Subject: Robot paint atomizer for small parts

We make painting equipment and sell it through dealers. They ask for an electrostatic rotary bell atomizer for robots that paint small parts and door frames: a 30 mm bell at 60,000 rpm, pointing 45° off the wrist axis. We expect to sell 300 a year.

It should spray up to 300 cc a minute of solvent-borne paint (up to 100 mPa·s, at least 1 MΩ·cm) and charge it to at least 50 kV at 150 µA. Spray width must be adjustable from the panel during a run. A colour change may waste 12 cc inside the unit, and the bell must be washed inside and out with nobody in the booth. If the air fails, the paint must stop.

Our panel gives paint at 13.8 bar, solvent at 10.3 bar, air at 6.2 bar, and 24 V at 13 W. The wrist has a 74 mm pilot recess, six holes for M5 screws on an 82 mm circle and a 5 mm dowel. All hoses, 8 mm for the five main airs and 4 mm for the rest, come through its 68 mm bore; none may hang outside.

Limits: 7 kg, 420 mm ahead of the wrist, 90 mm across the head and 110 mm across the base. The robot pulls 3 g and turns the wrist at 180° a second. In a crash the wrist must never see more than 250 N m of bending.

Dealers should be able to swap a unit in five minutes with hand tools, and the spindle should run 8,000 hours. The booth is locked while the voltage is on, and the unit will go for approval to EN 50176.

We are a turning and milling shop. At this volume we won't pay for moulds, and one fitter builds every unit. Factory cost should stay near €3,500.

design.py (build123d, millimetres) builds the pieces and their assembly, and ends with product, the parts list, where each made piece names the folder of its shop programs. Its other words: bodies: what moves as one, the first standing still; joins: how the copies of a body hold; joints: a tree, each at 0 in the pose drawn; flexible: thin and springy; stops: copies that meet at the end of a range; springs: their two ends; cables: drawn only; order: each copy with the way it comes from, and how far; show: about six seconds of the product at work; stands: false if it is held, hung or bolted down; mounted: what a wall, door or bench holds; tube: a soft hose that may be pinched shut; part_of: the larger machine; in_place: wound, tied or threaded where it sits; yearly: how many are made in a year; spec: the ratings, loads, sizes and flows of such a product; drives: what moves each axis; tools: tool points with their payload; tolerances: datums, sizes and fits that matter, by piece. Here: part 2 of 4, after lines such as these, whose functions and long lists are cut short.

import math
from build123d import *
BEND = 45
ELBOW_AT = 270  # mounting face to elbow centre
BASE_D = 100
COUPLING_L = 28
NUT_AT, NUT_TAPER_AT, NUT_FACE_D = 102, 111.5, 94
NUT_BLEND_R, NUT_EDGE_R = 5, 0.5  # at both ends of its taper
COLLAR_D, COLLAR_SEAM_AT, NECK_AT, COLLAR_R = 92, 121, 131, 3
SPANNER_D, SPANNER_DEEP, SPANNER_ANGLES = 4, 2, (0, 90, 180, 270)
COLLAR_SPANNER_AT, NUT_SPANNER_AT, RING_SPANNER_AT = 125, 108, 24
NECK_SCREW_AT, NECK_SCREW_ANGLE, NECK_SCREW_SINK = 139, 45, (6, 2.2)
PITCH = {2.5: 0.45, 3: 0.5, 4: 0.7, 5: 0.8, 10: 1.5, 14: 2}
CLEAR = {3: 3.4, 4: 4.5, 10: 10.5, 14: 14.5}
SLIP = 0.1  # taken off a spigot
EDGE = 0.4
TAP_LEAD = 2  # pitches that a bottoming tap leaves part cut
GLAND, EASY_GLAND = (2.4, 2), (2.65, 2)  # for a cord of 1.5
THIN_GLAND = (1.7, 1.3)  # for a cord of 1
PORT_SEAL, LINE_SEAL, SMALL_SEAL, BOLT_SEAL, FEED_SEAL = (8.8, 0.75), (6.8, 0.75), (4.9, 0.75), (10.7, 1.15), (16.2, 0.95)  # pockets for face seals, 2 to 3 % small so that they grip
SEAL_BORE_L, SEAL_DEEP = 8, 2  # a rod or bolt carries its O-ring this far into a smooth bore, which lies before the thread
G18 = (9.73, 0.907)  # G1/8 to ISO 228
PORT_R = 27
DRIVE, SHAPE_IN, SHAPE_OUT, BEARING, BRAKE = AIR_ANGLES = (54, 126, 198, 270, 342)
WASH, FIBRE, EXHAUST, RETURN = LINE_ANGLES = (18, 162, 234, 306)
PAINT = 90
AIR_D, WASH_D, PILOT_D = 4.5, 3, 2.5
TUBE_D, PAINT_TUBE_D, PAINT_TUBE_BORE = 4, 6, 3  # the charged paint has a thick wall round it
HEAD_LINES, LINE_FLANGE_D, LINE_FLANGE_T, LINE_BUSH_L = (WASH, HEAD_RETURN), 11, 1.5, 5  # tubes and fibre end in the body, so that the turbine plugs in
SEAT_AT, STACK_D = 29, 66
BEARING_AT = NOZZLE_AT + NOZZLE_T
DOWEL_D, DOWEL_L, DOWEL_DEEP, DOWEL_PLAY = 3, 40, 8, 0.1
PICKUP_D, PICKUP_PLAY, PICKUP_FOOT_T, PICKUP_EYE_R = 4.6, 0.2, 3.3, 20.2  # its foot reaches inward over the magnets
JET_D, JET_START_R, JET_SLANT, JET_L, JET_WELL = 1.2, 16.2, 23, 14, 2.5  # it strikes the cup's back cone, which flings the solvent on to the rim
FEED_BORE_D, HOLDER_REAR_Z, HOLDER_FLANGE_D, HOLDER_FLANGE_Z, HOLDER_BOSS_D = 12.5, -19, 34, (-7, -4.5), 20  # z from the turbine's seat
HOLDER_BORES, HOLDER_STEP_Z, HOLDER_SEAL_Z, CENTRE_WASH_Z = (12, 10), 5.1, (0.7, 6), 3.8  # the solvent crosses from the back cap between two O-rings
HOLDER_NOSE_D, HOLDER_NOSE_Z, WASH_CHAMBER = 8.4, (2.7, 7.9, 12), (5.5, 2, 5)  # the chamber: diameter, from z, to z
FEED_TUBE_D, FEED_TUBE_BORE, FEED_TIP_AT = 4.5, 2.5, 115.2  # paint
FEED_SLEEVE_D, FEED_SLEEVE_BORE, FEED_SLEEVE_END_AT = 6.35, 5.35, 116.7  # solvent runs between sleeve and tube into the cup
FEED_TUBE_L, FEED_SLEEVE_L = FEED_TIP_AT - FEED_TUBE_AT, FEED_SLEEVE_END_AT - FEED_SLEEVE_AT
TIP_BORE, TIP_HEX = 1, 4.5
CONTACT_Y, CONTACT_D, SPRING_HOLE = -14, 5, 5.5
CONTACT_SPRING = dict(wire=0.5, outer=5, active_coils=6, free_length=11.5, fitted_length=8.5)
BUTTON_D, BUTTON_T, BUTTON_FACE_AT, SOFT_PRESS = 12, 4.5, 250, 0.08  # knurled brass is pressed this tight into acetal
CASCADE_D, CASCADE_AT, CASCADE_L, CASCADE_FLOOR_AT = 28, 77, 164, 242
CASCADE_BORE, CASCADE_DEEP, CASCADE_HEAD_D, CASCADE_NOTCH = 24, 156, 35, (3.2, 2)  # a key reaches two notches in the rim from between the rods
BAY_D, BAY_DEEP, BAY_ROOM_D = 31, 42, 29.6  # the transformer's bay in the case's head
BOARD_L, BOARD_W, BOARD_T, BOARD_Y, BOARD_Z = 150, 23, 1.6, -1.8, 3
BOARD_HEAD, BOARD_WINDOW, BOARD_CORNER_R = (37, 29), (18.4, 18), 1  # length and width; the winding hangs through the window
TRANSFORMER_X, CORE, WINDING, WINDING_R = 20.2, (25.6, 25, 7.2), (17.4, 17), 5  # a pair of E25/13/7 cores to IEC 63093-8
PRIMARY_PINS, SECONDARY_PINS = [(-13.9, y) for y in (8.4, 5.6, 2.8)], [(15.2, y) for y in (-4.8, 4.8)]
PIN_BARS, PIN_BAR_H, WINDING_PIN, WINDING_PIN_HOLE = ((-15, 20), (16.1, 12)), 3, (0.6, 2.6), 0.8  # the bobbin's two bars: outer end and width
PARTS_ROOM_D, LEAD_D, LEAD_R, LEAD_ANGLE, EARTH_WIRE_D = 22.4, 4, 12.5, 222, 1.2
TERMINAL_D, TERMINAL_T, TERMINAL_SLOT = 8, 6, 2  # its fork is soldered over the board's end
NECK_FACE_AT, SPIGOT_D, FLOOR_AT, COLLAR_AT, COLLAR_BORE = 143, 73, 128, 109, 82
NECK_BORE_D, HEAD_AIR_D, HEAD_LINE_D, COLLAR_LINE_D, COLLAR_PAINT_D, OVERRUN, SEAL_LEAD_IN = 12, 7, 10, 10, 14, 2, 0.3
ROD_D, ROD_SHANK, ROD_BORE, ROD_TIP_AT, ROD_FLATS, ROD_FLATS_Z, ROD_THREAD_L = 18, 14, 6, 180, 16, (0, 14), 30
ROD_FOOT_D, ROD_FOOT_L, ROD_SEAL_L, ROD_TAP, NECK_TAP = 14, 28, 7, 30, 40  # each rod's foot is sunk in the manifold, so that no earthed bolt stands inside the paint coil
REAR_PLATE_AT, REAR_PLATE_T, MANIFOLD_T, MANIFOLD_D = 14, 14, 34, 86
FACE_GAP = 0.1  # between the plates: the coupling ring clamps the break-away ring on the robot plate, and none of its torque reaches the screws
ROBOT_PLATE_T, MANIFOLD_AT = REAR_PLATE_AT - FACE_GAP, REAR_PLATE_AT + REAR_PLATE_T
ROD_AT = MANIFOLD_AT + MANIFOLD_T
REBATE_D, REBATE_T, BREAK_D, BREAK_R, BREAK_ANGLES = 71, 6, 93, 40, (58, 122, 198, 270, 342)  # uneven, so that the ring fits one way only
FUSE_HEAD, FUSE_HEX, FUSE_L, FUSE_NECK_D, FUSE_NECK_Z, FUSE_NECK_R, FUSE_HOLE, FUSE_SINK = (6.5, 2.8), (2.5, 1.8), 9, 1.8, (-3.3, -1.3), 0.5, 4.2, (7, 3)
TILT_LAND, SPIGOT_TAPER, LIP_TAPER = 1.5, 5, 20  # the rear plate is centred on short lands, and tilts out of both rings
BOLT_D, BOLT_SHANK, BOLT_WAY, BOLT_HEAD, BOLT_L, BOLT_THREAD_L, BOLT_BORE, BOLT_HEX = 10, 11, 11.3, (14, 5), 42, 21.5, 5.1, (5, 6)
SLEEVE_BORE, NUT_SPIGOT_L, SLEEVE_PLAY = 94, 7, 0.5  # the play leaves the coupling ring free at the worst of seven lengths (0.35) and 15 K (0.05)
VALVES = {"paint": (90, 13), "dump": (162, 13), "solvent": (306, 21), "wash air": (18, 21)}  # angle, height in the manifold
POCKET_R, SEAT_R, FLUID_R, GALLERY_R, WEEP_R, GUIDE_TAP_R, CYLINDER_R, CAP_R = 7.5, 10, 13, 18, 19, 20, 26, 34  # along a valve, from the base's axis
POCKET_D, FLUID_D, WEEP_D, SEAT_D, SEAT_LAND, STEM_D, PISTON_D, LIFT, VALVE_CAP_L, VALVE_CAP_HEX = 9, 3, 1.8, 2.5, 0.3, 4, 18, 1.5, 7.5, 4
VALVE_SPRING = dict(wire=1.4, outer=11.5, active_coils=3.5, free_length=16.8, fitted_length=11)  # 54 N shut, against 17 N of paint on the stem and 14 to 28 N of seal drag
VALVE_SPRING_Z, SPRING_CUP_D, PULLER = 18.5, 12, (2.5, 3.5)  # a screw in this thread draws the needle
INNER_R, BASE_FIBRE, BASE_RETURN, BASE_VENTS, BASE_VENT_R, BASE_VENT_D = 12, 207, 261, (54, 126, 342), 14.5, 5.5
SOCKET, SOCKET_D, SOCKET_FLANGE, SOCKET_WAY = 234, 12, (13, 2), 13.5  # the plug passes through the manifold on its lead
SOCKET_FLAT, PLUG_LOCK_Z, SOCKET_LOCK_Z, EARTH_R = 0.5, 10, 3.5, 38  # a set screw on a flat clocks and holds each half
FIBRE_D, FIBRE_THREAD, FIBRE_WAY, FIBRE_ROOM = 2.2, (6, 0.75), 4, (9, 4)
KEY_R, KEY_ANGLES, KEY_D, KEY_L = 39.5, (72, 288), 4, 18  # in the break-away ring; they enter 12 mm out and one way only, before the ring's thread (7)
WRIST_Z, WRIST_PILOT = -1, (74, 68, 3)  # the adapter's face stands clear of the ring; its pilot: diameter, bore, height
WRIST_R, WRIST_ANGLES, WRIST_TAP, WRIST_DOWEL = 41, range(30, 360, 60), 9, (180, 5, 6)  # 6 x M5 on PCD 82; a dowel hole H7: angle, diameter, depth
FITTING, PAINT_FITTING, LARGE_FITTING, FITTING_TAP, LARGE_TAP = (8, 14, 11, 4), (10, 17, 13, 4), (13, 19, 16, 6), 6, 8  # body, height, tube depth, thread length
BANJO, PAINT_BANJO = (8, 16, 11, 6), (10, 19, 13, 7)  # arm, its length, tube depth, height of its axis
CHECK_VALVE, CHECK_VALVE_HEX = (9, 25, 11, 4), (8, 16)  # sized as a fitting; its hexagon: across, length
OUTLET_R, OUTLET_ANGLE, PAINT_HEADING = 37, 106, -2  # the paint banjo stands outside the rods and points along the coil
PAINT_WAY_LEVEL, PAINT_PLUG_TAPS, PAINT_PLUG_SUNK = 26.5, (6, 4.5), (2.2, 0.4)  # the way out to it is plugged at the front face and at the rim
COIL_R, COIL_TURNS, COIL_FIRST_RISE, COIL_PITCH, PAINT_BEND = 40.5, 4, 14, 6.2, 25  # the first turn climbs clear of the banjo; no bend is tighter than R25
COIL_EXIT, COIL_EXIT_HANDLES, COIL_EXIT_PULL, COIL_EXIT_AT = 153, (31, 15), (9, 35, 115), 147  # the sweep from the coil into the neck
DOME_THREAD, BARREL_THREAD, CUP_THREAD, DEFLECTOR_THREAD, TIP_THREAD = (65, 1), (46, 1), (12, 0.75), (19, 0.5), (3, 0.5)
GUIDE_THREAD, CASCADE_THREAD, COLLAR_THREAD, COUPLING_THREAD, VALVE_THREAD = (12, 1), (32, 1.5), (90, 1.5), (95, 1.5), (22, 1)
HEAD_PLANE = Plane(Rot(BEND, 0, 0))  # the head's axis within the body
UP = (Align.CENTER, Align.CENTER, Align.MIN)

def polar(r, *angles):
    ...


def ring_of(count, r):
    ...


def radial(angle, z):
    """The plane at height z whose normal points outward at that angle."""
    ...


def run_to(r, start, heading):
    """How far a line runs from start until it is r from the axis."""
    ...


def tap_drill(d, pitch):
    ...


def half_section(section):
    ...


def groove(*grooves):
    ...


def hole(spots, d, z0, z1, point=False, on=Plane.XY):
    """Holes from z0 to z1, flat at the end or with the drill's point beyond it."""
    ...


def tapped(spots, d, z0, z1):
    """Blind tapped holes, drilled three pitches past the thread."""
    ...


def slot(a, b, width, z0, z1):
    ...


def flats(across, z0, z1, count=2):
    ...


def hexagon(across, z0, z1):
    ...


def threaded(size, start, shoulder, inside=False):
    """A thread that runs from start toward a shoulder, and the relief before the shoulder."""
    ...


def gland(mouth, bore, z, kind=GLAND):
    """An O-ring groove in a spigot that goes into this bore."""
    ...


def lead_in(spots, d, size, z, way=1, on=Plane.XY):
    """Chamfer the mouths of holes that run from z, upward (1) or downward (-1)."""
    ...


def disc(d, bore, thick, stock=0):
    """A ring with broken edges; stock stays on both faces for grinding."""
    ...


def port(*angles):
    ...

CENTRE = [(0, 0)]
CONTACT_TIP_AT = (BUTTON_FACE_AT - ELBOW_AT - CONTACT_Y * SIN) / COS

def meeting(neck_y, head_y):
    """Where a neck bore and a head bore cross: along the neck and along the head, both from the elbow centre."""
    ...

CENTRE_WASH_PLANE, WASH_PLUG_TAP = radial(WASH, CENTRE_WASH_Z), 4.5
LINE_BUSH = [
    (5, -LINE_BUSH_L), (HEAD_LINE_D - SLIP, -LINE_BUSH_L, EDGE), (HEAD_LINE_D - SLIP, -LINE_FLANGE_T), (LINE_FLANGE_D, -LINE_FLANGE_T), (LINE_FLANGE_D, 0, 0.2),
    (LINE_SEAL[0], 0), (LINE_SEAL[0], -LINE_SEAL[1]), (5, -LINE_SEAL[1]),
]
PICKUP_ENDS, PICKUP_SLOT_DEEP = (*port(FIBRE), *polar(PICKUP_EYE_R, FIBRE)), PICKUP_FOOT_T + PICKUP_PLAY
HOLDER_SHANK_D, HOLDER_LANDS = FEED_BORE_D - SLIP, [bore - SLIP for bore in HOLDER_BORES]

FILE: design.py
HOLDER = [
    (0, HOLDER_REAR_Z), (HOLDER_SHANK_D, HOLDER_REAR_Z, EDGE), (HOLDER_SHANK_D, HOLDER_FLANGE_Z[0]), *((HOLDER_FLANGE_D, z, 0.3) for z in HOLDER_FLANGE_Z),
    (HOLDER_BOSS_D, HOLDER_FLANGE_Z[1]), (HOLDER_BOSS_D, 0, 0.3), (HOLDER_LANDS[0], 0), (HOLDER_LANDS[0], HOLDER_NOSE_Z[0], 0.2), (HOLDER_LANDS[1], HOLDER_NOSE_Z[0]),
    (HOLDER_LANDS[1], HOLDER_NOSE_Z[1], 0.2), (HOLDER_NOSE_D, HOLDER_NOSE_Z[1]), (HOLDER_NOSE_D, HOLDER_NOSE_Z[2], 0.3), (0, HOLDER_NOSE_Z[2]),
]
HOLDER_SEALS = [gland(land, bore, z, THIN_GLAND) for land, bore, z in zip(HOLDER_LANDS, HOLDER_BORES, HOLDER_SEAL_Z)]
HOLDER_SOCKETS = [(6.4, WASH_CHAMBER[2]), WASH_CHAMBER[:2], (FEED_TUBE_D + SLIP, HOLDER_FLANGE_Z[0])]  # diameter and floor: for the sleeve, the solvent, the tube


def make_feed_holder():
    with BuildPart() as holder:
        revolve(half_section(HOLDER), Axis.Z)
        groove(*HOLDER_SEALS)
        for d, floor in HOLDER_SOCKETS:
            hole(CENTRE, d, HOLDER_NOSE_Z[2], floor)
        hole(CENTRE, FEED_TUBE_BORE, HOLDER_REAR_Z, 0)
        tapped(CENTRE, 5, HOLDER_REAR_Z, HOLDER_REAR_Z + FITTING_TAP)
        hole(CENTRE, JET_D, HOLDER_BORES[1] / 2, 0, on=CENTRE_WASH_PLANE)  # as large as the outer jet, so that each takes half
    return holder.part


FEED_TUBE_TAP = 6
FEED_TUBE = [(FEED_TUBE_BORE, 0), (FEED_TUBE_D, 0, 0.1), (FEED_TUBE_D, FEED_TUBE_L, 0.1), (FEED_TUBE_BORE, FEED_TUBE_L)]
FEED_SLEEVE = [(FEED_SLEEVE_BORE, 0), (FEED_SLEEVE_D, 0, 0.1), (FEED_SLEEVE_D, FEED_SLEEVE_L, 0.1), (FEED_SLEEVE_BORE, FEED_SLEEVE_L)]


def make_feed_tube():
    with BuildPart() as tube:
        revolve(half_section(FEED_TUBE), Axis.Z)
        hole(CENTRE, TIP_THREAD[0], FEED_TUBE_L, FEED_TUBE_L - FEED_TUBE_TAP)
    return tube.part


def make_feed_sleeve():
    with BuildPart() as sleeve:
        revolve(half_section(FEED_SLEEVE), Axis.Z)
    return sleeve.part


TIP_SHANK, TIP_L, TIP_HEAD_D = 4.5, 3, 5.2
FEED_TIP = [(TIP_BORE, -TIP_SHANK), (TIP_THREAD[0], -TIP_SHANK, EDGE), (TIP_THREAD[0], 0), (TIP_HEAD_D, 0), (TIP_HEAD_D, TIP_L, 0.3), (TIP_BORE, TIP_L)]
TIP_THREADED, TIP_RELIEF = threaded(TIP_THREAD, -TIP_SHANK, 0)


def make_feed_tip():
    with BuildPart() as tip:
        revolve(half_section(FEED_TIP), Axis.Z)
        groove(TIP_RELIEF)
        flats(TIP_HEX, 0, TIP_L, count=6)  # the corners centre the tube in the sleeve, and the solvent passes the flats
    return tip.part


# ================================================================ high voltage
CONTACT_L = SEAT_AT + HOLDER_FLANGE_Z[0] - CONTACT_SPRING["fitted_length"] - CONTACT_TIP_AT
CONTACT_ROD = [  # the cone lies flat on the button
    (0, 0.5), (1, 0.5), (CONTACT_D, CONTACT_D / 2), (CONTACT_D, CONTACT_L, 0.1), (0, CONTACT_L),
]
BUTTON = [(0, 0), (BUTTON_D + SOFT_PRESS, 0, 0.3), (BUTTON_D + SOFT_PRESS, BUTTON_T, 0.6), (0, BUTTON_T)]
TERMINAL_L = BUTTON_FACE_AT - BUTTON_T - CONTACT_SPRING["fitted_length"] - CASCADE_AT - CASCADE_DEEP
TERMINAL = [(0, -TERMINAL_T), (TERMINAL_D, -TERMINAL_T, 0.3), (TERMINAL_D, 0), (SPRING_HOLE - SLIP, 0), (SPRING_HOLE - SLIP, TERMINAL_L, 0.3), (0, TERMINAL_L)]
FORK_ENDS, FORK_FLOOR_Z = [(way * TERMINAL_D, BOARD_Y + BOARD_T / 2) for way in (-1, 1)], BOARD_Z + BOARD_L - CASCADE_DEEP
CASE_HEAD_Z, CASE_NECK_Z = FLOOR_AT - CASCADE_AT, NECK_FACE_AT - CASCADE_AT - 0.5
CASCADE_CASE = [
    (BAY_D, 0, EDGE), (CASCADE_HEAD_D, 0, EDGE), (CASCADE_HEAD_D, CASE_HEAD_Z), (CASCADE_THREAD[0], CASE_HEAD_Z), (CASCADE_THREAD[0], CASE_NECK_Z, 1),
    (CASCADE_D - 2 * SLIP, CASE_NECK_Z), (CASCADE_D - 2 * SLIP, CASCADE_L, 1), (SPRING_HOLE, CASCADE_L), (SPRING_HOLE, CASCADE_DEEP), (CASCADE_BORE, CASCADE_DEEP),
    (CASCADE_BORE, BAY_DEEP, 1), (BAY_D, BAY_DEEP),
]
CASE_THREADED, CASE_RELIEF = threaded(CASCADE_THREAD, CASE_NECK_Z, CASE_HEAD_Z)
POTTING_KEY = (BAY_D, BAY_D + 1, 4, 7)  # the resin keys into this groove
CASE_NOTCH_ENDS, LEAD_SPOT = polar(CASCADE_HEAD_D / 2 + CASCADE_NOTCH[0], 0, 180), polar(LEAD_R, LEAD_ANGLE)
WINDING_PINS = PRIMARY_PINS + SECONDARY_PINS
BOARD_PLACE = Plane((0, BOARD_Y, BOARD_Z), (0, 0, 1), (0, 1, 0)).location  # within the case


def make_contact_rod():
    with BuildPart() as rod:
        revolve(half_section(CONTACT_ROD), Axis.Z)
    return rod.part


def make_contact_button():
    with BuildPart() as button:
        revolve(half_section(BUTTON), Axis.Z)
    return button.part


def make_terminal():
    with BuildPart() as terminal:
        revolve(half_section(TERMINAL), Axis.Z)
        slot(*FORK_ENDS, TERMINAL_SLOT, -TERMINAL_T, FORK_FLOOR_Z)
    return terminal.part


def coil_spring(sizes):
    with BuildPart() as spring:
        with BuildSketch():
            Circle(sizes["outer"] / 2)
            Circle(sizes["outer"] / 2 - sizes["wire"], mode=Mode.SUBTRACT)
        extrude(amount=sizes["fitted_length"])
    return spring.part


def make_contact_spring():
    return coil_spring(CONTACT_SPRING)


def make_cascade_case():
    with BuildPart() as case:
        revolve(half_section(CASCADE_CASE), Axis.Z)
        groove(CASE_RELIEF, POTTING_KEY)
        slot(*CASE_NOTCH_ENDS, CASCADE_NOTCH[0], 0, CASCADE_NOTCH[1])
    return case.part


def make_cascade_board():
    with BuildPart() as board:
        with BuildSketch() as plan:
            Rectangle(BOARD_L, BOARD_W, align=(Align.MIN, Align.CENTER))
            Rectangle(*BOARD_HEAD, align=(Align.MIN, Align.CENTER))
            fillet(plan.vertices().group_by(Axis.X)[1].sort_by(Axis.Y)[1:3], BOARD_CORNER_R)
            with Locations((TRANSFORMER_X, 0)):
                RectangleRounded(*BOARD_WINDOW, BOARD_CORNER_R, mode=Mode.SUBTRACT)
        extrude(amount=BOARD_T)
        hole([(TRANSFORMER_X + x, y) for x, y in WINDING_PINS], WINDING_PIN_HOLE, 0, BOARD_T)
    return board.part


def make_transformer():
    """Gapped to 100 nH. Of the bobbin's 56 mm2, 15 + 15 turns of 0.4 wire take 6 and 2400 turns of 0.056 wire 12. The secondary lies in six
    sections of 1 kV each, with 1.2 mm or more of wall or resin to primary and core: 5 kV/mm. At 50 kHz the core works at 0.15 T."""
    with BuildPart() as transformer:
        Box(*CORE, align=UP)
        with BuildSketch(Plane.YZ):
            with Locations((0, CORE[2] / 2)):
                RectangleRounded(WINDING[1], WINDING[1], WINDING_R)
        extrude(amount=WINDING[0] / 2, both=True)
        for end, width in PIN_BARS:
            with Locations((end / 2, 0)):
                Box(abs(end), width, PIN_BAR_H, align=UP)
        with Locations(WINDING_PINS):
            Cylinder(WINDING_PIN[0] / 2, WINDING_PIN[1], align=(Align.CENTER, Align.CENTER, Align.MAX))
    return transformer.part


def make_potting():
    # The case is first tried in its collar and marked, so that the lead is cast in on the plug's side; its notches are taped for the pour.
    with BuildPart() as potting:
        revolve(half_section([(0, 0), (BAY_D, 0), (BAY_D, BAY_DEEP), (CASCADE_BORE, BAY_DEEP, 1), (CASCADE_BORE, CASCADE_DEEP), (0, CASCADE_DEEP)]), Axis.Z)
        with Locations((0, 0, POTTING_KEY[2])):
            Cylinder(POTTING_KEY[1] / 2, POTTING_KEY[3] - POTTING_KEY[2], align=UP)
        with BuildSketch(Plane.XY.offset(BOARD_Z)):
            Circle(PARTS_ROOM_D / 2)
            with Locations((0, BOARD_Y)):
                Rectangle(BOARD_W, BOARD_T, align=(Align.CENTER, Align.MIN))
        extrude(amount=BOARD_L, mode=Mode.SUBTRACT)
        hole(CENTRE, BAY_ROOM_D, BOARD_Z, BOARD_Z + BOARD_HEAD[0] + BOARD_CORNER_R)
        hole(LEAD_SPOT, LEAD_D, 0, BOARD_Z)
        hole(CENTRE, TERMINAL_D, CASCADE_DEEP, CASCADE_DEEP - TERMINAL_T)
    return potting.part


# ================================================================ base
COLLAR_FLANGE_Z, COLLAR_FACE_Z, COLLAR_FLOOR_Z, COLLAR_L = (t - COLLAR_AT for t in (COLLAR_SEAM_AT, NECK_AT, FLOOR_AT, NECK_FACE_AT))
COLLAR = [
    (COLLAR_BORE, 0, EDGE), (COLLAR_THREAD[0], 0, 1), (COLLAR_THREAD[0], COLLAR_FLANGE_Z), (COLLAR_D, COLLAR_FLANGE_Z, 0.3), (COLLAR_D, COLLAR_FACE_Z, 0, COLLAR_R),
    (SPIGOT_D - SLIP, COLLAR_FACE_Z), (SPIGOT_D - SLIP, COLLAR_L, 0.6), (CASCADE_THREAD[0], COLLAR_L, 0.3), (CASCADE_THREAD[0], COLLAR_FLOOR_Z, 0.3), (COLLAR_BORE, COLLAR_FLOOR_Z),
]
COLLAR_THREADED, COLLAR_RELIEF = threaded(COLLAR_THREAD, 0, COLLAR_FLANGE_Z)
COLLAR_THREADS = [COLLAR_THREADED, (*CASCADE_THREAD, COLLAR_L, COLLAR_FLOOR_Z)]
COLLAR_DRIVE_D = 15.1  # the neck screw's hole opens into this rod's way, so the rod's O-ring passes it unsqueezed
COLLAR_HOLES = [
    (port(SHAPE_IN, SHAPE_OUT, BEARING, BRAKE), CLEAR[ROD_SHANK]), (port(DRIVE), COLLAR_DRIVE_D), (port(*LINE_ANGLES), COLLAR_LINE_D), (port(PAINT), COLLAR_PAINT_D),
]
COLLAR_SCREW_PLANE = radial(NECK_SCREW_ANGLE, NECK_SCREW_AT - COLLAR_AT)
NECK_NUT, NECK_NUT_R, NECK_NUT_SLOT, NECK_SCREW_ROOM_R = (3, 5.5, 1.8), 34.58, (5.6, -1.5, 8), 33.2  # the slot's width, and its ends from the screw


def make_collar():
    with BuildPart() as collar:
        revolve(half_section(COLLAR), Axis.Z)
        groove(COLLAR_RELIEF)
        for spots, d in COLLAR_HOLES:
            hole(spots, d, COLLAR_FLOOR_Z, COLLAR_L)
            lead_in(spots, d, SEAL_LEAD_IN, COLLAR_FLOOR_Z)
        for angle in SPANNER_ANGLES:
            hole(CENTRE, SPANNER_D, COLLAR_D / 2, COLLAR_D / 2 - SPANNER_DEEP, point=True, on=radial(angle, COLLAR_SPANNER_AT - COLLAR_AT))
        # the neck screw's nut lies in this slot and keys the collar to the body
        with BuildSketch(COLLAR_SCREW_PLANE.offset(NECK_NUT_R)):
            SlotArc(Edge.make_line((NECK_NUT_SLOT[1], 0), (NECK_NUT_SLOT[2], 0)), NECK_NUT_SLOT[0])
        extrude(amount=SPIGOT_D / 2 - NECK_NUT_R, mode=Mode.SUBTRACT)
        hole(CENTRE, CLEAR[3], SPIGOT_D / 2, NECK_SCREW_ROOM_R, point=True, on=COLLAR_SCREW_PLANE)
    return collar.part


NUT_L = COLLAR_SEAM_AT - NUT_AT
NUT_BORE, NUT_LEDGE_Z, NUT_SEAL_Z = 88.4, 4, -4.5
SLEEVE_NUT = [
    (NUT_BORE, -NUT_SPIGOT_L), (SLEEVE_BORE - SLIP, -NUT_SPIGOT_L, 0.6), (SLEEVE_BORE - SLIP, 0), (BASE_D, 0), (BASE_D, NUT_TAPER_AT - NUT_AT, 0, NUT_BLEND_R),
    (NUT_FACE_D, NUT_L, 0, NUT_EDGE_R), (COLLAR_THREAD[0], NUT_L, 0.2), (COLLAR_THREAD[0], NUT_LEDGE_Z), (NUT_BORE, NUT_LEDGE_Z),
]
NUT_SEAL = gland(SLEEVE_BORE - SLIP, SLEEVE_BORE, NUT_SEAL_Z)
NUT_THREADED, NUT_RELIEF = threaded(COLLAR_THREAD, NUT_L, NUT_LEDGE_Z, inside=True)


def make_sleeve_nut():
    with BuildPart() as nut:
        revolve(half_section(SLEEVE_NUT), Axis.Z)
        groove(NUT_SEAL, NUT_RELIEF)
        for angle in SPANNER_ANGLES:
            hole(CENTRE, SPANNER_D, BASE_D / 2, BASE_D / 2 - SPANNER_DEEP, point=True, on=radial(angle, NUT_SPANNER_AT - NUT_AT))
    return nut.part


SLEEVE_L = NUT_AT - COUPLING_L - SLEEVE_PLAY
SLEEVE_LAND_Z = (4, 8)  # the land rides on the manifold
SLEEVE = [(MANIFOLD_D, 0, EDGE), (BASE_D, 0), (BASE_D, SLEEVE_L), (SLEEVE_BORE, SLEEVE_L, 0.6), (SLEEVE_BORE, SLEEVE_LAND_Z[1]), (MANIFOLD_D, SLEEVE_LAND_Z[0])]


def make_sleeve():
    with BuildPart() as sleeve:
        revolve(half_section(SLEEVE), Axis.Z)
    return sleeve.part


LIP_Z, COUPLING_CORE, COUPLING_THREAD_Z = REAR_PLATE_AT + REBATE_T, 93.4, (7.2, 17)
COUPLING_SKIRT = (95.4, 7)  # this plain bore slides onto the robot plate first, and centres the unit while it is turned to find its keys
LIP_BORE = MANIFOLD_D + 4 * SLIP
LIP_MOUTH = LIP_BORE + 2 * (COUPLING_L - LIP_Z - TILT_LAND) * math.tan(math.radians(LIP_TAPER))
COUPLING = [
    (COUPLING_SKIRT[0], 0, 0.6), (BASE_D, 0, 0.3), (BASE_D, COUPLING_L), (LIP_MOUTH, COUPLING_L), (LIP_BORE, LIP_Z + TILT_LAND), (LIP_BORE, LIP_Z, EDGE),
    (COUPLING_CORE, LIP_Z), (COUPLING_CORE, COUPLING_THREAD_Z[1]), (COUPLING_THREAD[0], COUPLING_THREAD_Z[1]), (COUPLING_THREAD[0], COUPLING_THREAD_Z[0]), COUPLING_SKIRT,
]
COUPLING_THREADED, COUPLING_RELIEF = threaded(COUPLING_THREAD, *COUPLING_THREAD_Z, inside=True)


def make_coupling_ring():
    with BuildPart() as ring:
        revolve(half_section(COUPLING), Axis.Z)
        groove(COUPLING_RELIEF)
        for angle in SPANNER_ANGLES:  # in the lip, where the wall is thick
            hole(CENTRE, SPANNER_D, BASE_D / 2, BASE_D / 2 - SPANNER_DEEP, point=True, on=radial(angle, RING_SPANNER_AT))
    return ring.part


# ---------------------------------------------------------------- inside the base
ROD_SHOULDER_Z, ROD_L = FLOOR_AT - ROD_AT, ROD_TIP_AT - ROD_AT
ROD = [
    (CLEAR[BOLT_D], -ROD_FOOT_L, EDGE), (ROD_FOOT_D - 2 * SLIP, -ROD_FOOT_L, 0.6), (ROD_FOOT_D - 2 * SLIP, 0, 0, EDGE), (ROD_D, 0, 0.2),
    (ROD_D, ROD_SHOULDER_Z, 0.2), (ROD_SHANK, ROD_SHOULDER_Z), (ROD_SHANK, ROD_L, 1.3),
    (ROD_BORE, ROD_L), (ROD_BORE, ROD_SEAL_L - ROD_FOOT_L), (CLEAR[BOLT_D], ROD_SEAL_L - ROD_FOOT_L),
]
ROD_TAPPED = (BOLT_D, PITCH[BOLT_D], ROD_SEAL_L - ROD_FOOT_L, ROD_TAP - ROD_FOOT_L)
ROD_THREADED = (ROD_SHANK, PITCH[ROD_SHANK], ROD_L, ROD_L - ROD_THREAD_L)
ROD_GLAND = gland(ROD_SHANK, CLEAR[ROD_SHANK], NECK_FACE_AT + SEAL_DEEP - ROD_AT)  # rod and bolt get their O-rings on the bench, over a sleeve


def make_support_rod():
    with BuildPart() as rod:
        revolve(half_section(ROD), Axis.Z)
        groove(ROD_GLAND)
        tapped(CENTRE, BOLT_D, -ROD_FOOT_L, ROD_TAPPED[3])
        flats(ROD_FLATS, *ROD_FLATS_Z)
    return rod.part


BOLT_AT, ROD_FOOT_AT = REAR_PLATE_AT + BOLT_HEAD[1], ROD_AT - ROD_FOOT_L
BOLT_STEP_Z = ROD_FOOT_AT - BOLT_AT - 1
AIR_BOLT = [
    (BOLT_BORE, -BOLT_HEAD[1]), (BOLT_HEAD[0], -BOLT_HEAD[1], 0.3), (BOLT_HEAD[0], 0, 0.2), (BOLT_SHANK, 0), (BOLT_SHANK, BOLT_STEP_Z, 0.3),
    (BOLT_D, BOLT_STEP_Z), (BOLT_D, BOLT_L, 1), (BOLT_BORE, BOLT_L),
]
BOLT_THREADED = (BOLT_D, PITCH[BOLT_D], BOLT_L, BOLT_L - BOLT_THREAD_L)
BOLT_GLAND = gland(BOLT_D, CLEAR[BOLT_D], ROD_FOOT_AT + SEAL_DEEP - BOLT_AT)


def make_air_bolt():
    with BuildPart() as bolt:
        revolve(half_section(AIR_BOLT), Axis.Z)
        groove(BOLT_GLAND)
        hexagon(BOLT_HEX[0], -BOLT_HEAD[1], BOLT_HEX[1] - BOLT_HEAD[1])
    return bolt.part


PILOT_PORTS, WEEP_PORTS = (polar(r, *(angle for angle, _ in VALVES.values())) for r in (PORT_R, WEEP_R))
FLUID_PORTS = [polar(FLUID_R, angle)[0] for name, (angle, _) in VALVES.items() if name != "paint"]  # dump, solvent, wash air
RETURN_PORT, FIBRE_PORT, WASH_AIR_PORT = polar(INNER_R, BASE_RETURN), polar(INNER_R, BASE_FIBRE), FLUID_PORTS[2]
PAINT_RISER, PAINT_OUTLET = polar(FLUID_R, PAINT), polar(OUTLET_R, OUTLET_ANGLE)
VENT_PORTS, EARTH_SPOT, EARTH_TAP = polar(BASE_VENT_R, *BASE_VENTS), polar(EARTH_R, SOCKET), 6
SMALL_PORTS = [*CENTRE, *FLUID_PORTS, *PILOT_PORTS, *RETURN_PORT]  # paint comes in on the axis
MANIFOLD_OUTLETS = [*PAINT_OUTLET, *CENTRE, *RETURN_PORT]  # paint coil, wash tube, bearing return
PAINT_LEVEL, WASH_LEVEL = VALVES["paint"][1], VALVES["solvent"][1]
MANIFOLD = [(0, 0), (MANIFOLD_D - 2 * SLIP, 0, EDGE), (MANIFOLD_D - 2 * SLIP, MANIFOLD_T, EDGE), (0, MANIFOLD_T)]
MANIFOLD_HOLES = [(port(*AIR_ANGLES), BOLT_WAY), (port(SOCKET), SOCKET_WAY), (VENT_PORTS, BASE_VENT_D), (FIBRE_PORT, FIBRE_WAY), (RETURN_PORT, WASH_D)]
VALVE_TAP_R, GALLERY_D, POCKET_LEAD_IN = CAP_R + 1.6, tap_drill(*GUIDE_THREAD), 0.25
VALVE_POCKET = [  # along the valve, with a lead-in for each O-ring
    (0, POCKET_R), (POCKET_D, POCKET_R), (POCKET_D, GALLERY_R, POCKET_LEAD_IN), (GALLERY_D, GALLERY_R), (GALLERY_D, GUIDE_TAP_R), (GUIDE_THREAD[0], GUIDE_TAP_R),
    (GUIDE_THREAD[0], CYLINDER_R), (PISTON_D, CYLINDER_R), (PISTON_D, CAP_R, EDGE), (tap_drill(*VALVE_THREAD), CAP_R),
    (tap_drill(*VALVE_THREAD), VALVE_TAP_R), (VALVE_THREAD[0], VALVE_TAP_R), (VALVE_THREAD[0], MANIFOLD_D / 2), (0, MANIFOLD_D / 2),
]
POCKET_THREADS = [(*VALVE_THREAD, MANIFOLD_D / 2 - 1, VALVE_TAP_R), (*GUIDE_THREAD, CYLINDER_R, GUIDE_TAP_R)]
MANIFOLD_FEEDS = [  # from the rear face: spot, diameter, depth
    (CENTRE[0], FLUID_D, PAINT_LEVEL),
    *((spot, FLUID_D, level - POCKET_D / 2 + 1) for spot, (_, level) in zip(FLUID_PORTS, list(VALVES.values())[1:])),
    *((spot, PILOT_D, level - PISTON_D / 2 + 1) for spot, (_, level) in zip(PILOT_PORTS, VALVES.values())),
    *((spot, WEEP_D, level - GALLERY_D / 2 + 0.3) for spot, (_, level) in zip(WEEP_PORTS, VALVES.values())),
]
PAINT_WAY_D, ROD_SOCKET_Z = tap_drill(3, PITCH[3]), MANIFOLD_T - ROD_FOOT_L - 0.5
MANIFOLD_DROPS = [(PAINT_RISER[0], PAINT_WAY_D, PAINT_LEVEL + POCKET_D / 2 - 1), (CENTRE[0], FLUID_D, WASH_LEVEL)]  # from the front face: spot, diameter, down to this height
PAINT_WAY = Plane((*PAINT_RISER[0], PAINT_WAY_LEVEL), (0, 0, 1), Vector(*PAINT_OUTLET[0]) - Vector(*PAINT_RISER[0]))
PAINT_WAY_L = run_to(MANIFOLD_D / 2 - SLIP, Vector(*PAINT_RISER[0]), PAINT_WAY.z_dir)

PAINT_WAY_MOUTHS = [Plane((*PAINT_RISER[0], MANIFOLD_T)), PAINT_WAY.offset(PAINT_WAY_L)]


def make_manifold():
    with BuildPart() as manifold:
        revolve(half_section(MANIFOLD), Axis.Z)
        for spots, d in MANIFOLD_HOLES:
            hole(spots, d, 0, MANIFOLD_T)
        hole(SMALL_PORTS, SMALL_SEAL[0], 0, SMALL_SEAL[1])
        hole(FIBRE_PORT, FIBRE_ROOM[0], 0, FIBRE_ROOM[1])
        tapped(MANIFOLD_OUTLETS, 5, MANIFOLD_T, MANIFOLD_T - FITTING_TAP)
        tapped(EARTH_SPOT, 3, MANIFOLD_T, MANIFOLD_T - EARTH_TAP)
        for angle, level in VALVES.values():
            on = radial(angle, level)
            revolve(on.location * half_section(VALVE_POCKET), Axis(on.origin, on.z_dir), mode=Mode.SUBTRACT)
            hole(CENTRE, FLUID_D, MANIFOLD_D / 2, 0, point=True, on=on)
        for spot, d, deep in MANIFOLD_FEEDS:
            hole([spot], d, 0, deep, point=True)
        for spot, d, z in MANIFOLD_DROPS:
            hole([spot], d, MANIFOLD_T, z, point=True)
        hole(CENTRE, PAINT_WAY_D, PAINT_WAY_L + 1, 0, point=True, on=PAINT_WAY)
        for mouth, deep in zip(PAINT_WAY_MOUTHS, PAINT_PLUG_TAPS):
            hole(CENTRE, 3, 1, -deep, on=mouth)
        hole(port(*AIR_ANGLES), ROD_FOOT_D, MANIFOLD_T, ROD_SOCKET_Z)
        lead_in(port(*AIR_ANGLES), ROD_FOOT_D, SEAL_LEAD_IN, MANIFOLD_T, -1)
    return manifold.part


# A valve's pieces have z = 0 at the seat's face. The seat is a wear part and can be turned over; the gland clamps it through guide and cage.
# The stem is plain. Its two O-rings lie unstretched in open counterbores of guide and gland, squeezed 17 %, and neither passes the weep hole.
SEAT_T = SEAT_R - POCKET_R
VALVE_SEAT = [(SEAT_D, -SEAT_T, SEAT_LAND), (POCKET_D - SLIP, -SEAT_T, 0.5), (POCKET_D - SLIP, 0, 0.5), (SEAT_D, 0, SEAT_LAND)]
CAGE_L, CAGE_CHAMBER, CAGE_PORT_Z, CAGE_WAIST, STEM_WAY = 5, (5.2, 4.1), 2.8, (POCKET_D, 7.4, 1.3, 4.3), 4.2
GLAND_Z, GLAND_END_Z, GLAND_HEX, GLAND_HEX_Z, GLAND_MOUTH_Z = 10.2, CYLINDER_R - SEAT_R, 5, 13.8, 13.3
STEM_SEAL_D, STEM_SEAL_W, STEM_SEAL_Z = 5.6, 1.4, (CAGE_L, GLAND_Z)  # against the fluid, against the pilot air
GUIDE_COLLAR, GUIDE_WEEP = (10, 9.5), (1.2, 8.6)  # diameter and z; by its collar the guide goes in one way only, and is hooked out
VALVE_CAGE = [(CAGE_CHAMBER[0], 0), (POCKET_D - SLIP, 0, 0.2), (POCKET_D - SLIP, CAGE_L, 0.2), (STEM_WAY, CAGE_L), (STEM_WAY, CAGE_CHAMBER[1]), CAGE_CHAMBER]
VALVE_GUIDE = [
    (STEM_SEAL_D, CAGE_L, 0.2), (POCKET_D - SLIP, CAGE_L, 0.2), (POCKET_D - SLIP, GUIDE_COLLAR[1]), GUIDE_COLLAR, (GUIDE_COLLAR[0], GLAND_Z, 0.2),
    (STEM_D, GLAND_Z), (STEM_D, CAGE_L + STEM_SEAL_W), (STEM_SEAL_D, CAGE_L + STEM_SEAL_W),
]
GUIDE_SEAL = gland(POCKET_D, POCKET_D, CAGE_L + 0.9, THIN_GLAND)
GLAND_NOSE_D, THREAD_CHAMFER = 10.6, 0.7  # gland and cap seat with a plain nose, so that their threads stay out of the tap's lead
GLAND_THREAD_Z = GUIDE_TAP_R + TAP_LEAD * GUIDE_THREAD[1] - SEAT_R
VALVE_GLAND = [
    (STEM_SEAL_D, GLAND_Z, 0.2), (GLAND_NOSE_D, GLAND_Z, 0.2), (GLAND_NOSE_D, GLAND_THREAD_Z - THREAD_CHAMFER), (GUIDE_THREAD[0], GLAND_THREAD_Z),
    (GUIDE_THREAD[0], GLAND_END_Z, THREAD_CHAMFER), (GLAND_HEX + 0.1, GLAND_END_Z),
    (GLAND_HEX + 0.1, GLAND_HEX_Z), (STEM_WAY, GLAND_MOUTH_Z), (STEM_WAY, GLAND_Z + STEM_SEAL_W), (STEM_SEAL_D, GLAND_Z + STEM_SEAL_W),
]
GLAND_THREADED = (*GUIDE_THREAD, GLAND_THREAD_Z, GLAND_END_Z)
PISTON_TOP = CAP_R - SEAT_R - LIFT
NEEDLE_D, NEEDLE_TIP, STEM_PLAY, STEM_Z, PISTON_Z, PISTON_SEAL_Z = 3.4, 1, 0.06, (2, 3), 17, 19  # a 15 degree cone leads the stem into its O-rings
CONE_D = SEAT_D + 2 * SEAT_LAND
NEEDLE = [  # the 90 degree cone lies on the seat's land
    (0, -NEEDLE_TIP), (CONE_D - 2 * NEEDLE_TIP, -NEEDLE_TIP), (NEEDLE_D, (NEEDLE_D - CONE_D) / 2), (NEEDLE_D, STEM_Z[0]),
    (STEM_D - STEM_PLAY, STEM_Z[1]), (STEM_D - STEM_PLAY, PISTON_Z), (PISTON_D - SLIP, PISTON_Z, 0.3), (PISTON_D - SLIP, PISTON_TOP, 0.3),
    (SPRING_CUP_D, PISTON_TOP), (SPRING_CUP_D, VALVE_SPRING_Z), (0, VALVE_SPRING_Z),
]
PISTON_SEAL = gland(PISTON_D, PISTON_D, PISTON_SEAL_Z, EASY_GLAND)
VALVE_CAP_NOSE_D, VALVE_CAP_THREAD_Z, VALVE_CAP_BORE = 20.6, VALVE_TAP_R + TAP_LEAD * VALVE_THREAD[1] - CAP_R, VALVE_CAP_HEX + 0.1
VALVE_CAP_DEEP = SEAT_R + VALVE_SPRING_Z + VALVE_SPRING["fitted_length"] - CAP_R
VALVE_CAP = [
    (SPRING_CUP_D, 0, 0.3), (VALVE_CAP_NOSE_D, 0, 0.3), (VALVE_CAP_NOSE_D, VALVE_CAP_THREAD_Z - THREAD_CHAMFER), (VALVE_THREAD[0], VALVE_CAP_THREAD_Z),
    (VALVE_THREAD[0], VALVE_CAP_L, THREAD_CHAMFER), (VALVE_CAP_BORE, VALVE_CAP_L), (VALVE_CAP_BORE, VALVE_CAP_DEEP), (SPRING_CUP_D, VALVE_CAP_DEEP),
]
VALVE_CAP_THREADED = (*VALVE_THREAD, VALVE_CAP_THREAD_Z, VALVE_CAP_L)


def make_valve_seat():
    with BuildPart() as seat:
        revolve(half_section(VALVE_SEAT), Axis.Z)
    return seat.part


def make_valve_cage():
    with BuildPart() as cage:
        revolve(half_section(VALVE_CAGE), Axis.Z)
        groove(CAGE_WAIST)
        hole(CENTRE, SEAT_D, POCKET_D / 2, -POCKET_D / 2, on=radial(0, CAGE_PORT_Z))
    return cage.part


def make_valve_guide():
    with BuildPart() as guide:
        revolve(half_section(VALVE_GUIDE), Axis.Z)
        groove(GUIDE_SEAL)
        hole(CENTRE, GUIDE_WEEP[0], POCKET_D / 2, -POCKET_D / 2, on=radial(0, GUIDE_WEEP[1]))
    return guide.part


def make_valve_gland():
    with BuildPart() as screw:
        revolve(half_section(VALVE_GLAND), Axis.Z)
        hexagon(GLAND_HEX, GLAND_HEX_Z, GLAND_END_Z)
    return screw.part


def make_needle():
    with BuildPart() as needle:
        revolve(half_section(NEEDLE), Axis.Z)
        groove(PISTON_SEAL)
        tapped(CENTRE, PULLER[0], VALVE_SPRING_Z, VALVE_SPRING_Z - PULLER[1])
    return needle.part


def make_valve_spring():
    return coil_spring(VALVE_SPRING)


def make_valve_cap():
    with BuildPart() as cap:
        revolve(half_section(VALVE_CAP), Axis.Z)
        hexagon(VALVE_CAP_HEX, VALVE_CAP_DEEP, VALVE_CAP_L)  # takes the key and vents the spring chamber
    return cap.part


REAR_FACE_D = REBATE_D - SLIP - 2 * (REBATE_T - TILT_LAND) * math.tan(math.radians(SPIGOT_TAPER))
REAR_PLATE = [
    (0, 0), (REAR_FACE_D, 0, 0.3), (REBATE_D - SLIP, REBATE_T - TILT_LAND), (REBATE_D - SLIP, REBATE_T),
    (MANIFOLD_D - 2 * SLIP, REBATE_T, EDGE), (MANIFOLD_D - 2 * SLIP, REAR_PLATE_T, EDGE), (0, REAR_PLATE_T),
]
BOLT_SINK_D = BOLT_HEAD[0] + 0.5
BREAK_SPOTS, KEY_SPOTS = polar(BREAK_R, *BREAK_ANGLES), polar(KEY_R, *KEY_ANGLES)
PLATE_HOLES = [(SMALL_PORTS, PILOT_D), (WEEP_PORTS, WEEP_D), (VENT_PORTS, BASE_VENT_D), (port(SOCKET), SOCKET_D + SLIP)]  # through both plates
REAR_PLATE_HOLES = [(port(*AIR_ANGLES), BOLT_WAY), *PLATE_HOLES]


def make_rear_plate():
    with BuildPart() as plate:
        revolve(half_section(REAR_PLATE), Axis.Z)
        for spots, d in REAR_PLATE_HOLES:
            hole(spots, d, 0, REAR_PLATE_T)
        hole(port(*AIR_ANGLES), BOLT_SINK_D, 0, BOLT_HEAD[1])
        hole(FIBRE_PORT, FIBRE_THREAD[0], 0, REAR_PLATE_T)
        hole(BREAK_SPOTS, 4, REBATE_T, REAR_PLATE_T)
        hole(CENTRE, 4, MANIFOLD_D / 2, PORT_R, on=radial(SOCKET, PLUG_LOCK_Z))
    return plate.part


BREAK_T = REBATE_T + FACE_GAP
BREAK_RING = (BREAK_D, REBATE_D, BREAK_T)  # ground, since it sets the squeeze of the port seals


def make_break_ring():
    with BuildPart() as ring:
        revolve(half_section(disc(*BREAK_RING)), Axis.Z)
        hole(BREAK_SPOTS, FUSE_HOLE, 0, BREAK_T)
        hole(BREAK_SPOTS, FUSE_SINK[0], 0, FUSE_SINK[1])
        hole(KEY_SPOTS, KEY_D, 0, BREAK_T)
    return ring.part


BREAK_SCREW = [(0, -FUSE_L), (4, -FUSE_L, 0.5), (4, 0), (FUSE_HEAD[0], 0), (*FUSE_HEAD, 0.3), (0, FUSE_HEAD[1])]
BREAK_SCREW_THREADED = (4, PITCH[4], -FUSE_L, FUSE_NECK_Z[0])


def make_break_screw():
    with BuildPart() as screw:
        revolve(half_section(BREAK_SCREW), Axis.Z)
        neck = [*((FUSE_NECK_D, z, 0, FUSE_NECK_R) for z in FUSE_NECK_Z[::-1]), *((FUSE_HEAD[0], z) for z in FUSE_NECK_Z)]
        revolve(half_section(neck), Axis.Z, mode=Mode.SUBTRACT)
        hexagon(FUSE_HEX[0], FUSE_HEAD[1], FUSE_HEAD[1] - FUSE_HEX[1])
    return screw.part


ROBOT_RIM_D, ROBOT_RIM_Z, PILOT_Z, KEY_LEAD_IN = 92.6, 6, WRIST_Z - WRIST_PILOT[2], 0.8
ROBOT_PLATE = [
    (0, 0), (WRIST_PILOT[1], 0), (WRIST_PILOT[1], PILOT_Z, 0.3), (WRIST_PILOT[0], PILOT_Z, 0.6), (WRIST_PILOT[0], WRIST_Z), (ROBOT_RIM_D, WRIST_Z, EDGE), (ROBOT_RIM_D, ROBOT_RIM_Z),
    (COUPLING_THREAD[0], COUPLING_THREAD_Z[0]), (COUPLING_THREAD[0], ROBOT_PLATE_T, 1), (0, ROBOT_PLATE_T),
]
ROBOT_PLATE_THREADED = (*COUPLING_THREAD, ROBOT_PLATE_T, COUPLING_THREAD_Z[0])
ROBOT_PLATE_HOLES = [(port(*AIR_ANGLES), ROD_BORE), *PLATE_HOLES]
LARGE_DRILL, SOCKET_SEAT_D = (8.8, 9.5), SOCKET_FLANGE[0] + 0.5


def make_robot_plate():
    with BuildPart() as plate:
        revolve(half_section(ROBOT_PLATE), Axis.Z)
        for spots, d in ROBOT_PLATE_HOLES:
            hole(spots, d, 0, ROBOT_PLATE_T)
        # wrist side: G1/8 and M5 ports, fibre socket, adapter holes and dowel hole
        hole(port(*AIR_ANGLES), G18[0], 0, LARGE_TAP)
        hole(port(*AIR_ANGLES), LARGE_DRILL[0], 0, LARGE_DRILL[1], point=True)
        tapped(SMALL_PORTS, 5, 0, FITTING_TAP)
        hole(FIBRE_PORT, FIBRE_THREAD[0], 0, ROBOT_PLATE_T)
        tapped(polar(WRIST_R, *WRIST_ANGLES), 5, WRIST_Z, WRIST_Z + WRIST_TAP)
        hole(polar(WRIST_R, WRIST_DOWEL[0]), WRIST_DOWEL[1], WRIST_Z, WRIST_Z + WRIST_DOWEL[2], point=True)
        # atomizer side: a seal at each port, the socket's seat, the keyholes
        hole(port(*AIR_ANGLES), BOLT_SEAL[0], ROBOT_PLATE_T, REAR_PLATE_AT - BOLT_SEAL[1])
        hole(SMALL_PORTS, SMALL_SEAL[0], ROBOT_PLATE_T, REAR_PLATE_AT - SMALL_SEAL[1])
        hole(port(SOCKET), SOCKET_SEAT_D, ROBOT_PLATE_T, REAR_PLATE_AT - SOCKET_FLANGE[1])
        hole(KEY_SPOTS, KEY_D + DOWEL_PLAY, ROBOT_PLATE_T, WRIST_Z)
        lead_in(KEY_SPOTS, KEY_D + DOWEL_PLAY, KEY_LEAD_IN, ROBOT_PLATE_T, -1)
        hole(CENTRE, 4, ROBOT_RIM_D / 2, PORT_R, on=radial(SOCKET, SOCKET_LOCK_Z))
    return plate.part


def make_paint_coil():
    """1.2 m of PTFE tube: from its banjo four turns round the rods, up the neck and round the elbow to the feed holder."""
    up, heading = Vector(0, 0, 1), Vector(*polar(1, PAINT_HEADING)[0])
    beside = Vector(*PAINT_OUTLET[0]) + heading.cross(up) * PAINT_BEND
    out = run_to(COIL_R - PAINT_BEND, beside, heading)  # from here the first bend just meets the coil
    centre, outlet = beside + heading * out, Vector(*PAINT_OUTLET[0], ROD_AT + PAINT_BANJO[3])
    first = math.degrees(math.atan2(centre.Y, centre.X))
    sweep_angle, over_banjo, steps = 360 * COIL_TURNS + first - COIL_EXIT, 360 + first - OUTLET_ANGLE, 16 * COIL_TURNS
    turns = [
        (*polar(COIL_R, first - a)[0], outlet.Z + min(COIL_FIRST_RISE * a / over_banjo, COIL_FIRST_RISE + COIL_PITCH * (a - over_banjo) / 360))
        for a in (sweep_angle * k / steps for k in range(steps + 1))]
    along_neck, along_head = meeting(PORT_R, 0)
    head, bore = Pos(0, 0, ELBOW_AT) * HEAD_PLANE.location, Vector(0, PORT_R, COIL_EXIT_AT)
    short = PAINT_BEND * math.tan(math.radians(BEND / 2))
    with BuildPart() as coil:
        with BuildLine() as path:
            run = Line(outlet + heading * (PAINT_BANJO[1] - PAINT_BANJO[2]), outlet + heading * out)
            start = TangentArc(run @ 1, turns[0], tangent=run % 1)
            helix = Spline(turns, tangents=[start % 1, (*polar(1, COIL_EXIT - 90)[0], COIL_PITCH / math.tau / COIL_R)], tangent_scalars=(1, 1))
            Bezier(helix @ 1, helix @ 1 + (helix % 1) * COIL_EXIT_HANDLES[0], COIL_EXIT_PULL, bore - up * COIL_EXIT_HANDLES[1], bore)
            neck = Line(bore, (0, PORT_R, ELBOW_AT + along_neck - short))
            elbow = TangentArc(neck @ 1, (head * Pos(0, 0, along_head + short)).position, tangent=neck % 1)
            Line(elbow @ 1, (head * Pos(0, 0, SEAT_AT + HOLDER_REAR_Z - PAINT_FITTING[1] + PAINT_FITTING[2])).position)
        sizes = (PAINT_TUBE_D, PAINT_TUBE_BORE)
        walls = [Shell.sweep(Wire.make_circle(d / 2, Plane(leg @ 0, z_dir=leg % 0)), leg).face() for leg in path.wire().order_edges() for d in sizes]
        ends = [[Wire.make_circle(d / 2, Plane(path.wire() @ u, z_dir=path.wire() % u)) for d in sizes] for u in (0, 1)]
        add(Solid(Shell(walls + [Face(outer, [inner]) for outer, inner in ends])).fix())
    return coil.part


# ================================================================ bought parts
def make_screw(d, length, head_d, head_h, key, crown=0.3):
    with BuildPart() as screw:
        revolve(half_section([(0, -length), (d, -length, 0.6 * PITCH[d]), (d, 0), (head_d, 0), (head_d, head_h, crown), (0, head_h)]), Axis.Z)
        hexagon(key, head_h, head_h * 0.4)
    return screw.part


def make_set_screw(d, length, key):
    with BuildPart() as screw:
        revolve(half_section([(0, -length), (d, -length, 0.6 * PITCH[d]), (d, 0), (0, 0)]), Axis.Z)
        hexagon(key, 0, -length / 2)
    return screw.part


def make_nut(d, across, thick):
    with BuildPart() as nut:
        with BuildSketch():
            RegularPolygon(across / 2, 6, major_radius=False)
        extrude(amount=thick)
        revolve(half_section([(d, 0), (across, 0), (1.2 * across, 0.3), (1.2 * across, thick - 0.3), (across, thick), (d, thick)]), Axis.Z, mode=Mode.INTERSECT)
    return nut.part


def make_pin(d, length, end):
    with BuildPart() as pin:
        revolve(half_section([(0, 0), (d, 0, end), (d, length, end), (0, length)]), Axis.Z)
    return pin.part


def make_o_ring(bore, cord):
    with BuildPart() as ring:
        Torus((bore + cord) / 2, cord / 2)
    return ring.part


def make_fitting(sizes, thread, tube):
    """Round push-in fitting, driven by a hexagon inside."""
    (d, high, deep, stub), key = sizes, 0.625 * min(tube, thread - 1)
    with BuildPart() as fitting:
        revolve(half_section([
            (key - 0.1, -stub), (thread, -stub, 0.5), (thread, 0), (d, 0), (d, high - 2.2, 0.5), (tube + 2, high - 2.2), (tube + 2, high - 1.1),
            (d - 0.5, high - 1.1), (d - 0.5, high, 0.3), (tube, high), (tube, high - deep), (key - 0.1, high - deep)]), Axis.Z)
        hexagon(key, -stub, high - deep)
    return fitting.part


def make_check_valve():
    d, high, deep, stub = CHECK_VALVE
    across, long = CHECK_VALVE_HEX
    with BuildPart() as body:
        revolve(half_section([
            (PILOT_D, -stub), (5, -stub, 0.5), (5, 0), (d, 0, 0.5), (d, long, 0.5), (across - 0.2, long), (across - 0.2, high - 2.2, 0.5), (TUBE_D + 2, high - 2.2),
            (TUBE_D + 2, high - 1.1), (across - 0.5, high - 1.1), (across - 0.5, high, 0.3), (TUBE_D, high), (TUBE_D, high - deep), (PILOT_D, high - deep)]), Axis.Z)
        flats(across, 0, long, count=6)
    return body.part


def make_banjo(sizes, tube):
    """Push-in fitting whose arm swivels on a hollow M5 screw with a hexagon socket."""
    d, long, deep, level = sizes
    top, stub, arm = level + d / 2 + 2, FITTING[3], radial(0, level)
    with BuildPart() as banjo:
        revolve(half_section([(0, -stub), (5, -stub, 0.5), (5, 0), (d + 1, 0), (d + 1, top, 0.5), (0, top)]), Axis.Z)
        revolve(arm.location * half_section([
            (0, 0), (d, 0), (d, long - 2.2, 0.5), (tube + 2, long - 2.2), (tube + 2, long - 1.1), (d - 0.5, long - 1.1), (d - 0.5, long, 0.3), (0, long)]), Axis(arm.origin, arm.z_dir))
        hole(CENTRE, tube, long, long - deep, on=arm)
        hole(CENTRE, 2.5, long, 0, on=arm)
        hole(CENTRE, 3, -stub, level + 1.5)
        hexagon(3, top, top - 3)
    return banjo.part


LINE_END_AT = SEAT_AT - LINE_BUSH_L - FITTING[1]
PICKUP_AT, PICKUP_FOOT_AT = SEAT_AT + PICKUP_PLAY, BEARING_AT + PICKUP_PLAY / 2


def make_pickup():
    """Its coil lies in the foot, 0.4 before the magnets; its lamp at the stem's end faces the fibre. It is shut in the cartridge."""
    with BuildPart() as pickup:
        with BuildSketch():
            SlotArc(Edge.make_line(*PICKUP_ENDS), PICKUP_D)
        extrude(amount=PICKUP_FOOT_T)
        with Locations(port(FIBRE)):
            Cylinder(PICKUP_D / 2, PICKUP_FOOT_AT - PICKUP_AT, align=(Align.CENTER, Align.CENTER, Align.MAX))
    return pickup.part


def make_fibre_ferrule():
    with BuildPart() as ferrule:
        tail = LINE_END_AT - SEAT_AT
        revolve(half_section([(FIBRE_D, tail), (6, tail, 1), (6, -LINE_BUSH_L), *LINE_BUSH[1:5], (FIBRE_D, 0)]), Axis.Z)
    return ferrule.part


FIBRE_SOCKET_L, FIBRE_SOCKET_HEAD = REAR_PLATE_T - SLIP, 3  # one in each plate: their fibres meet end to end as the ring is tightened


def make_fibre_socket():
    with BuildPart() as socket:
        revolve(half_section([(FIBRE_D, -FIBRE_SOCKET_L), (FIBRE_THREAD[0], -FIBRE_SOCKET_L, 0.5), (FIBRE_THREAD[0], 0), (8, 0), (8, FIBRE_SOCKET_HEAD, 0.3), (FIBRE_D, FIBRE_SOCKET_HEAD)]), Axis.Z)
        flats(7, 0, FIBRE_SOCKET_HEAD, count=6)
    return socket.part


# The blind-mate connector has z = 0 where the plates meet: the plug is in the atomizer, the socket in the robot plate.
# The socket's sprung plungers butt on flush pads, so that nothing reaches across the break-away.
PINS, PIN_D, PIN_PAD, SOLDER_CUPS, INSERT_D = ring_of(6, 2.6), 1, (1.8, 1), 3, 8.2
PLUG_L, SOCKET_L, SOCKET_FACE_Z, SOCKET_CONTACT_D = REAR_PLATE_T + SOCKET_FLANGE[1], 20, -0.3, 1.6
LOCK_FLAT_L = 6


def lock_flat(z):
    flats(SOCKET_D - 2 * SOCKET_FLAT, z - LOCK_FLAT_L / 2, z + LOCK_FLAT_L / 2, count=1)


def make_plug_shell():
    with BuildPart() as shell:
        revolve(half_section([
            (INSERT_D, 0), (SOCKET_D, 0, 0.3), (SOCKET_D, REAR_PLATE_T),
            (SOCKET_FLANGE[0], REAR_PLATE_T), (SOCKET_FLANGE[0], PLUG_L), (INSERT_D, PLUG_L)]), Axis.Z)
        lock_flat(PLUG_LOCK_Z)
    return shell.part


def make_plug_insert():
    with BuildPart() as insert:
        Cylinder(INSERT_D / 2, PLUG_L, align=UP)
        hole(PINS, PIN_D, 0, PLUG_L)
        hole(PINS, PIN_PAD[0], 0, PIN_PAD[1])
    return insert.part


def make_plug_pins():
    with BuildPart() as pins:
        with Locations(PINS):
            Cylinder(PIN_D / 2, PLUG_L + SOLDER_CUPS, align=UP)
            Cylinder(PIN_PAD[0] / 2, PIN_PAD[1], align=UP)
    return pins.part


def make_socket_shell():
    with BuildPart() as shell:
        revolve(half_section([
            (INSERT_D, -SOCKET_L), (SOCKET_D, -SOCKET_L, 0.3), (SOCKET_D, -SOCKET_FLANGE[1]), (SOCKET_FLANGE[0], -SOCKET_FLANGE[1]), (SOCKET_FLANGE[0], SOCKET_FACE_Z),
            (INSERT_D, SOCKET_FACE_Z)]), Axis.Z)
        lock_flat(SOCKET_LOCK_Z - REAR_PLATE_AT)
    return shell.part


def make_socket_insert():
    with BuildPart() as insert:
        with Locations((0, 0, -SOCKET_L)):
            Cylinder(INSERT_D / 2, SOCKET_L + SOCKET_FACE_Z, align=UP)
        hole(PINS, SOCKET_CONTACT_D, -SOCKET_L, 0)
    return insert.part


def make_socket_contacts():
    with BuildPart() as contacts:
        with Locations([(*spot, -SOCKET_L - SOLDER_CUPS) for spot in PINS]):
            Cylinder(SOCKET_CONTACT_D / 2, SOCKET_L + SOLDER_CUPS + SOCKET_FACE_Z, align=UP)
            Cylinder(PIN_D / 2, SOCKET_L + SOLDER_CUPS, align=UP)  # the plunger, pressed in by 1 of its 1.5 mm
    return contacts.part


TAG_HOLE, TAG_RING, TAG_T, TAG_BEND, TAG_TAIL, TAG_W, TAG_EYE, TAG_ANGLE = 3.2, 5.5, 0.3, 4.5, 7.5, 3, 1.4, 45
TAG_TAIL_PLACE = Location((TAG_BEND, 0, TAG_T / 2), (0, -TAG_ANGLE, 0))
TAG_EYE_PLACE = TAG_TAIL_PLACE * Pos(TAG_TAIL - TAG_W / 2, 0, 0)
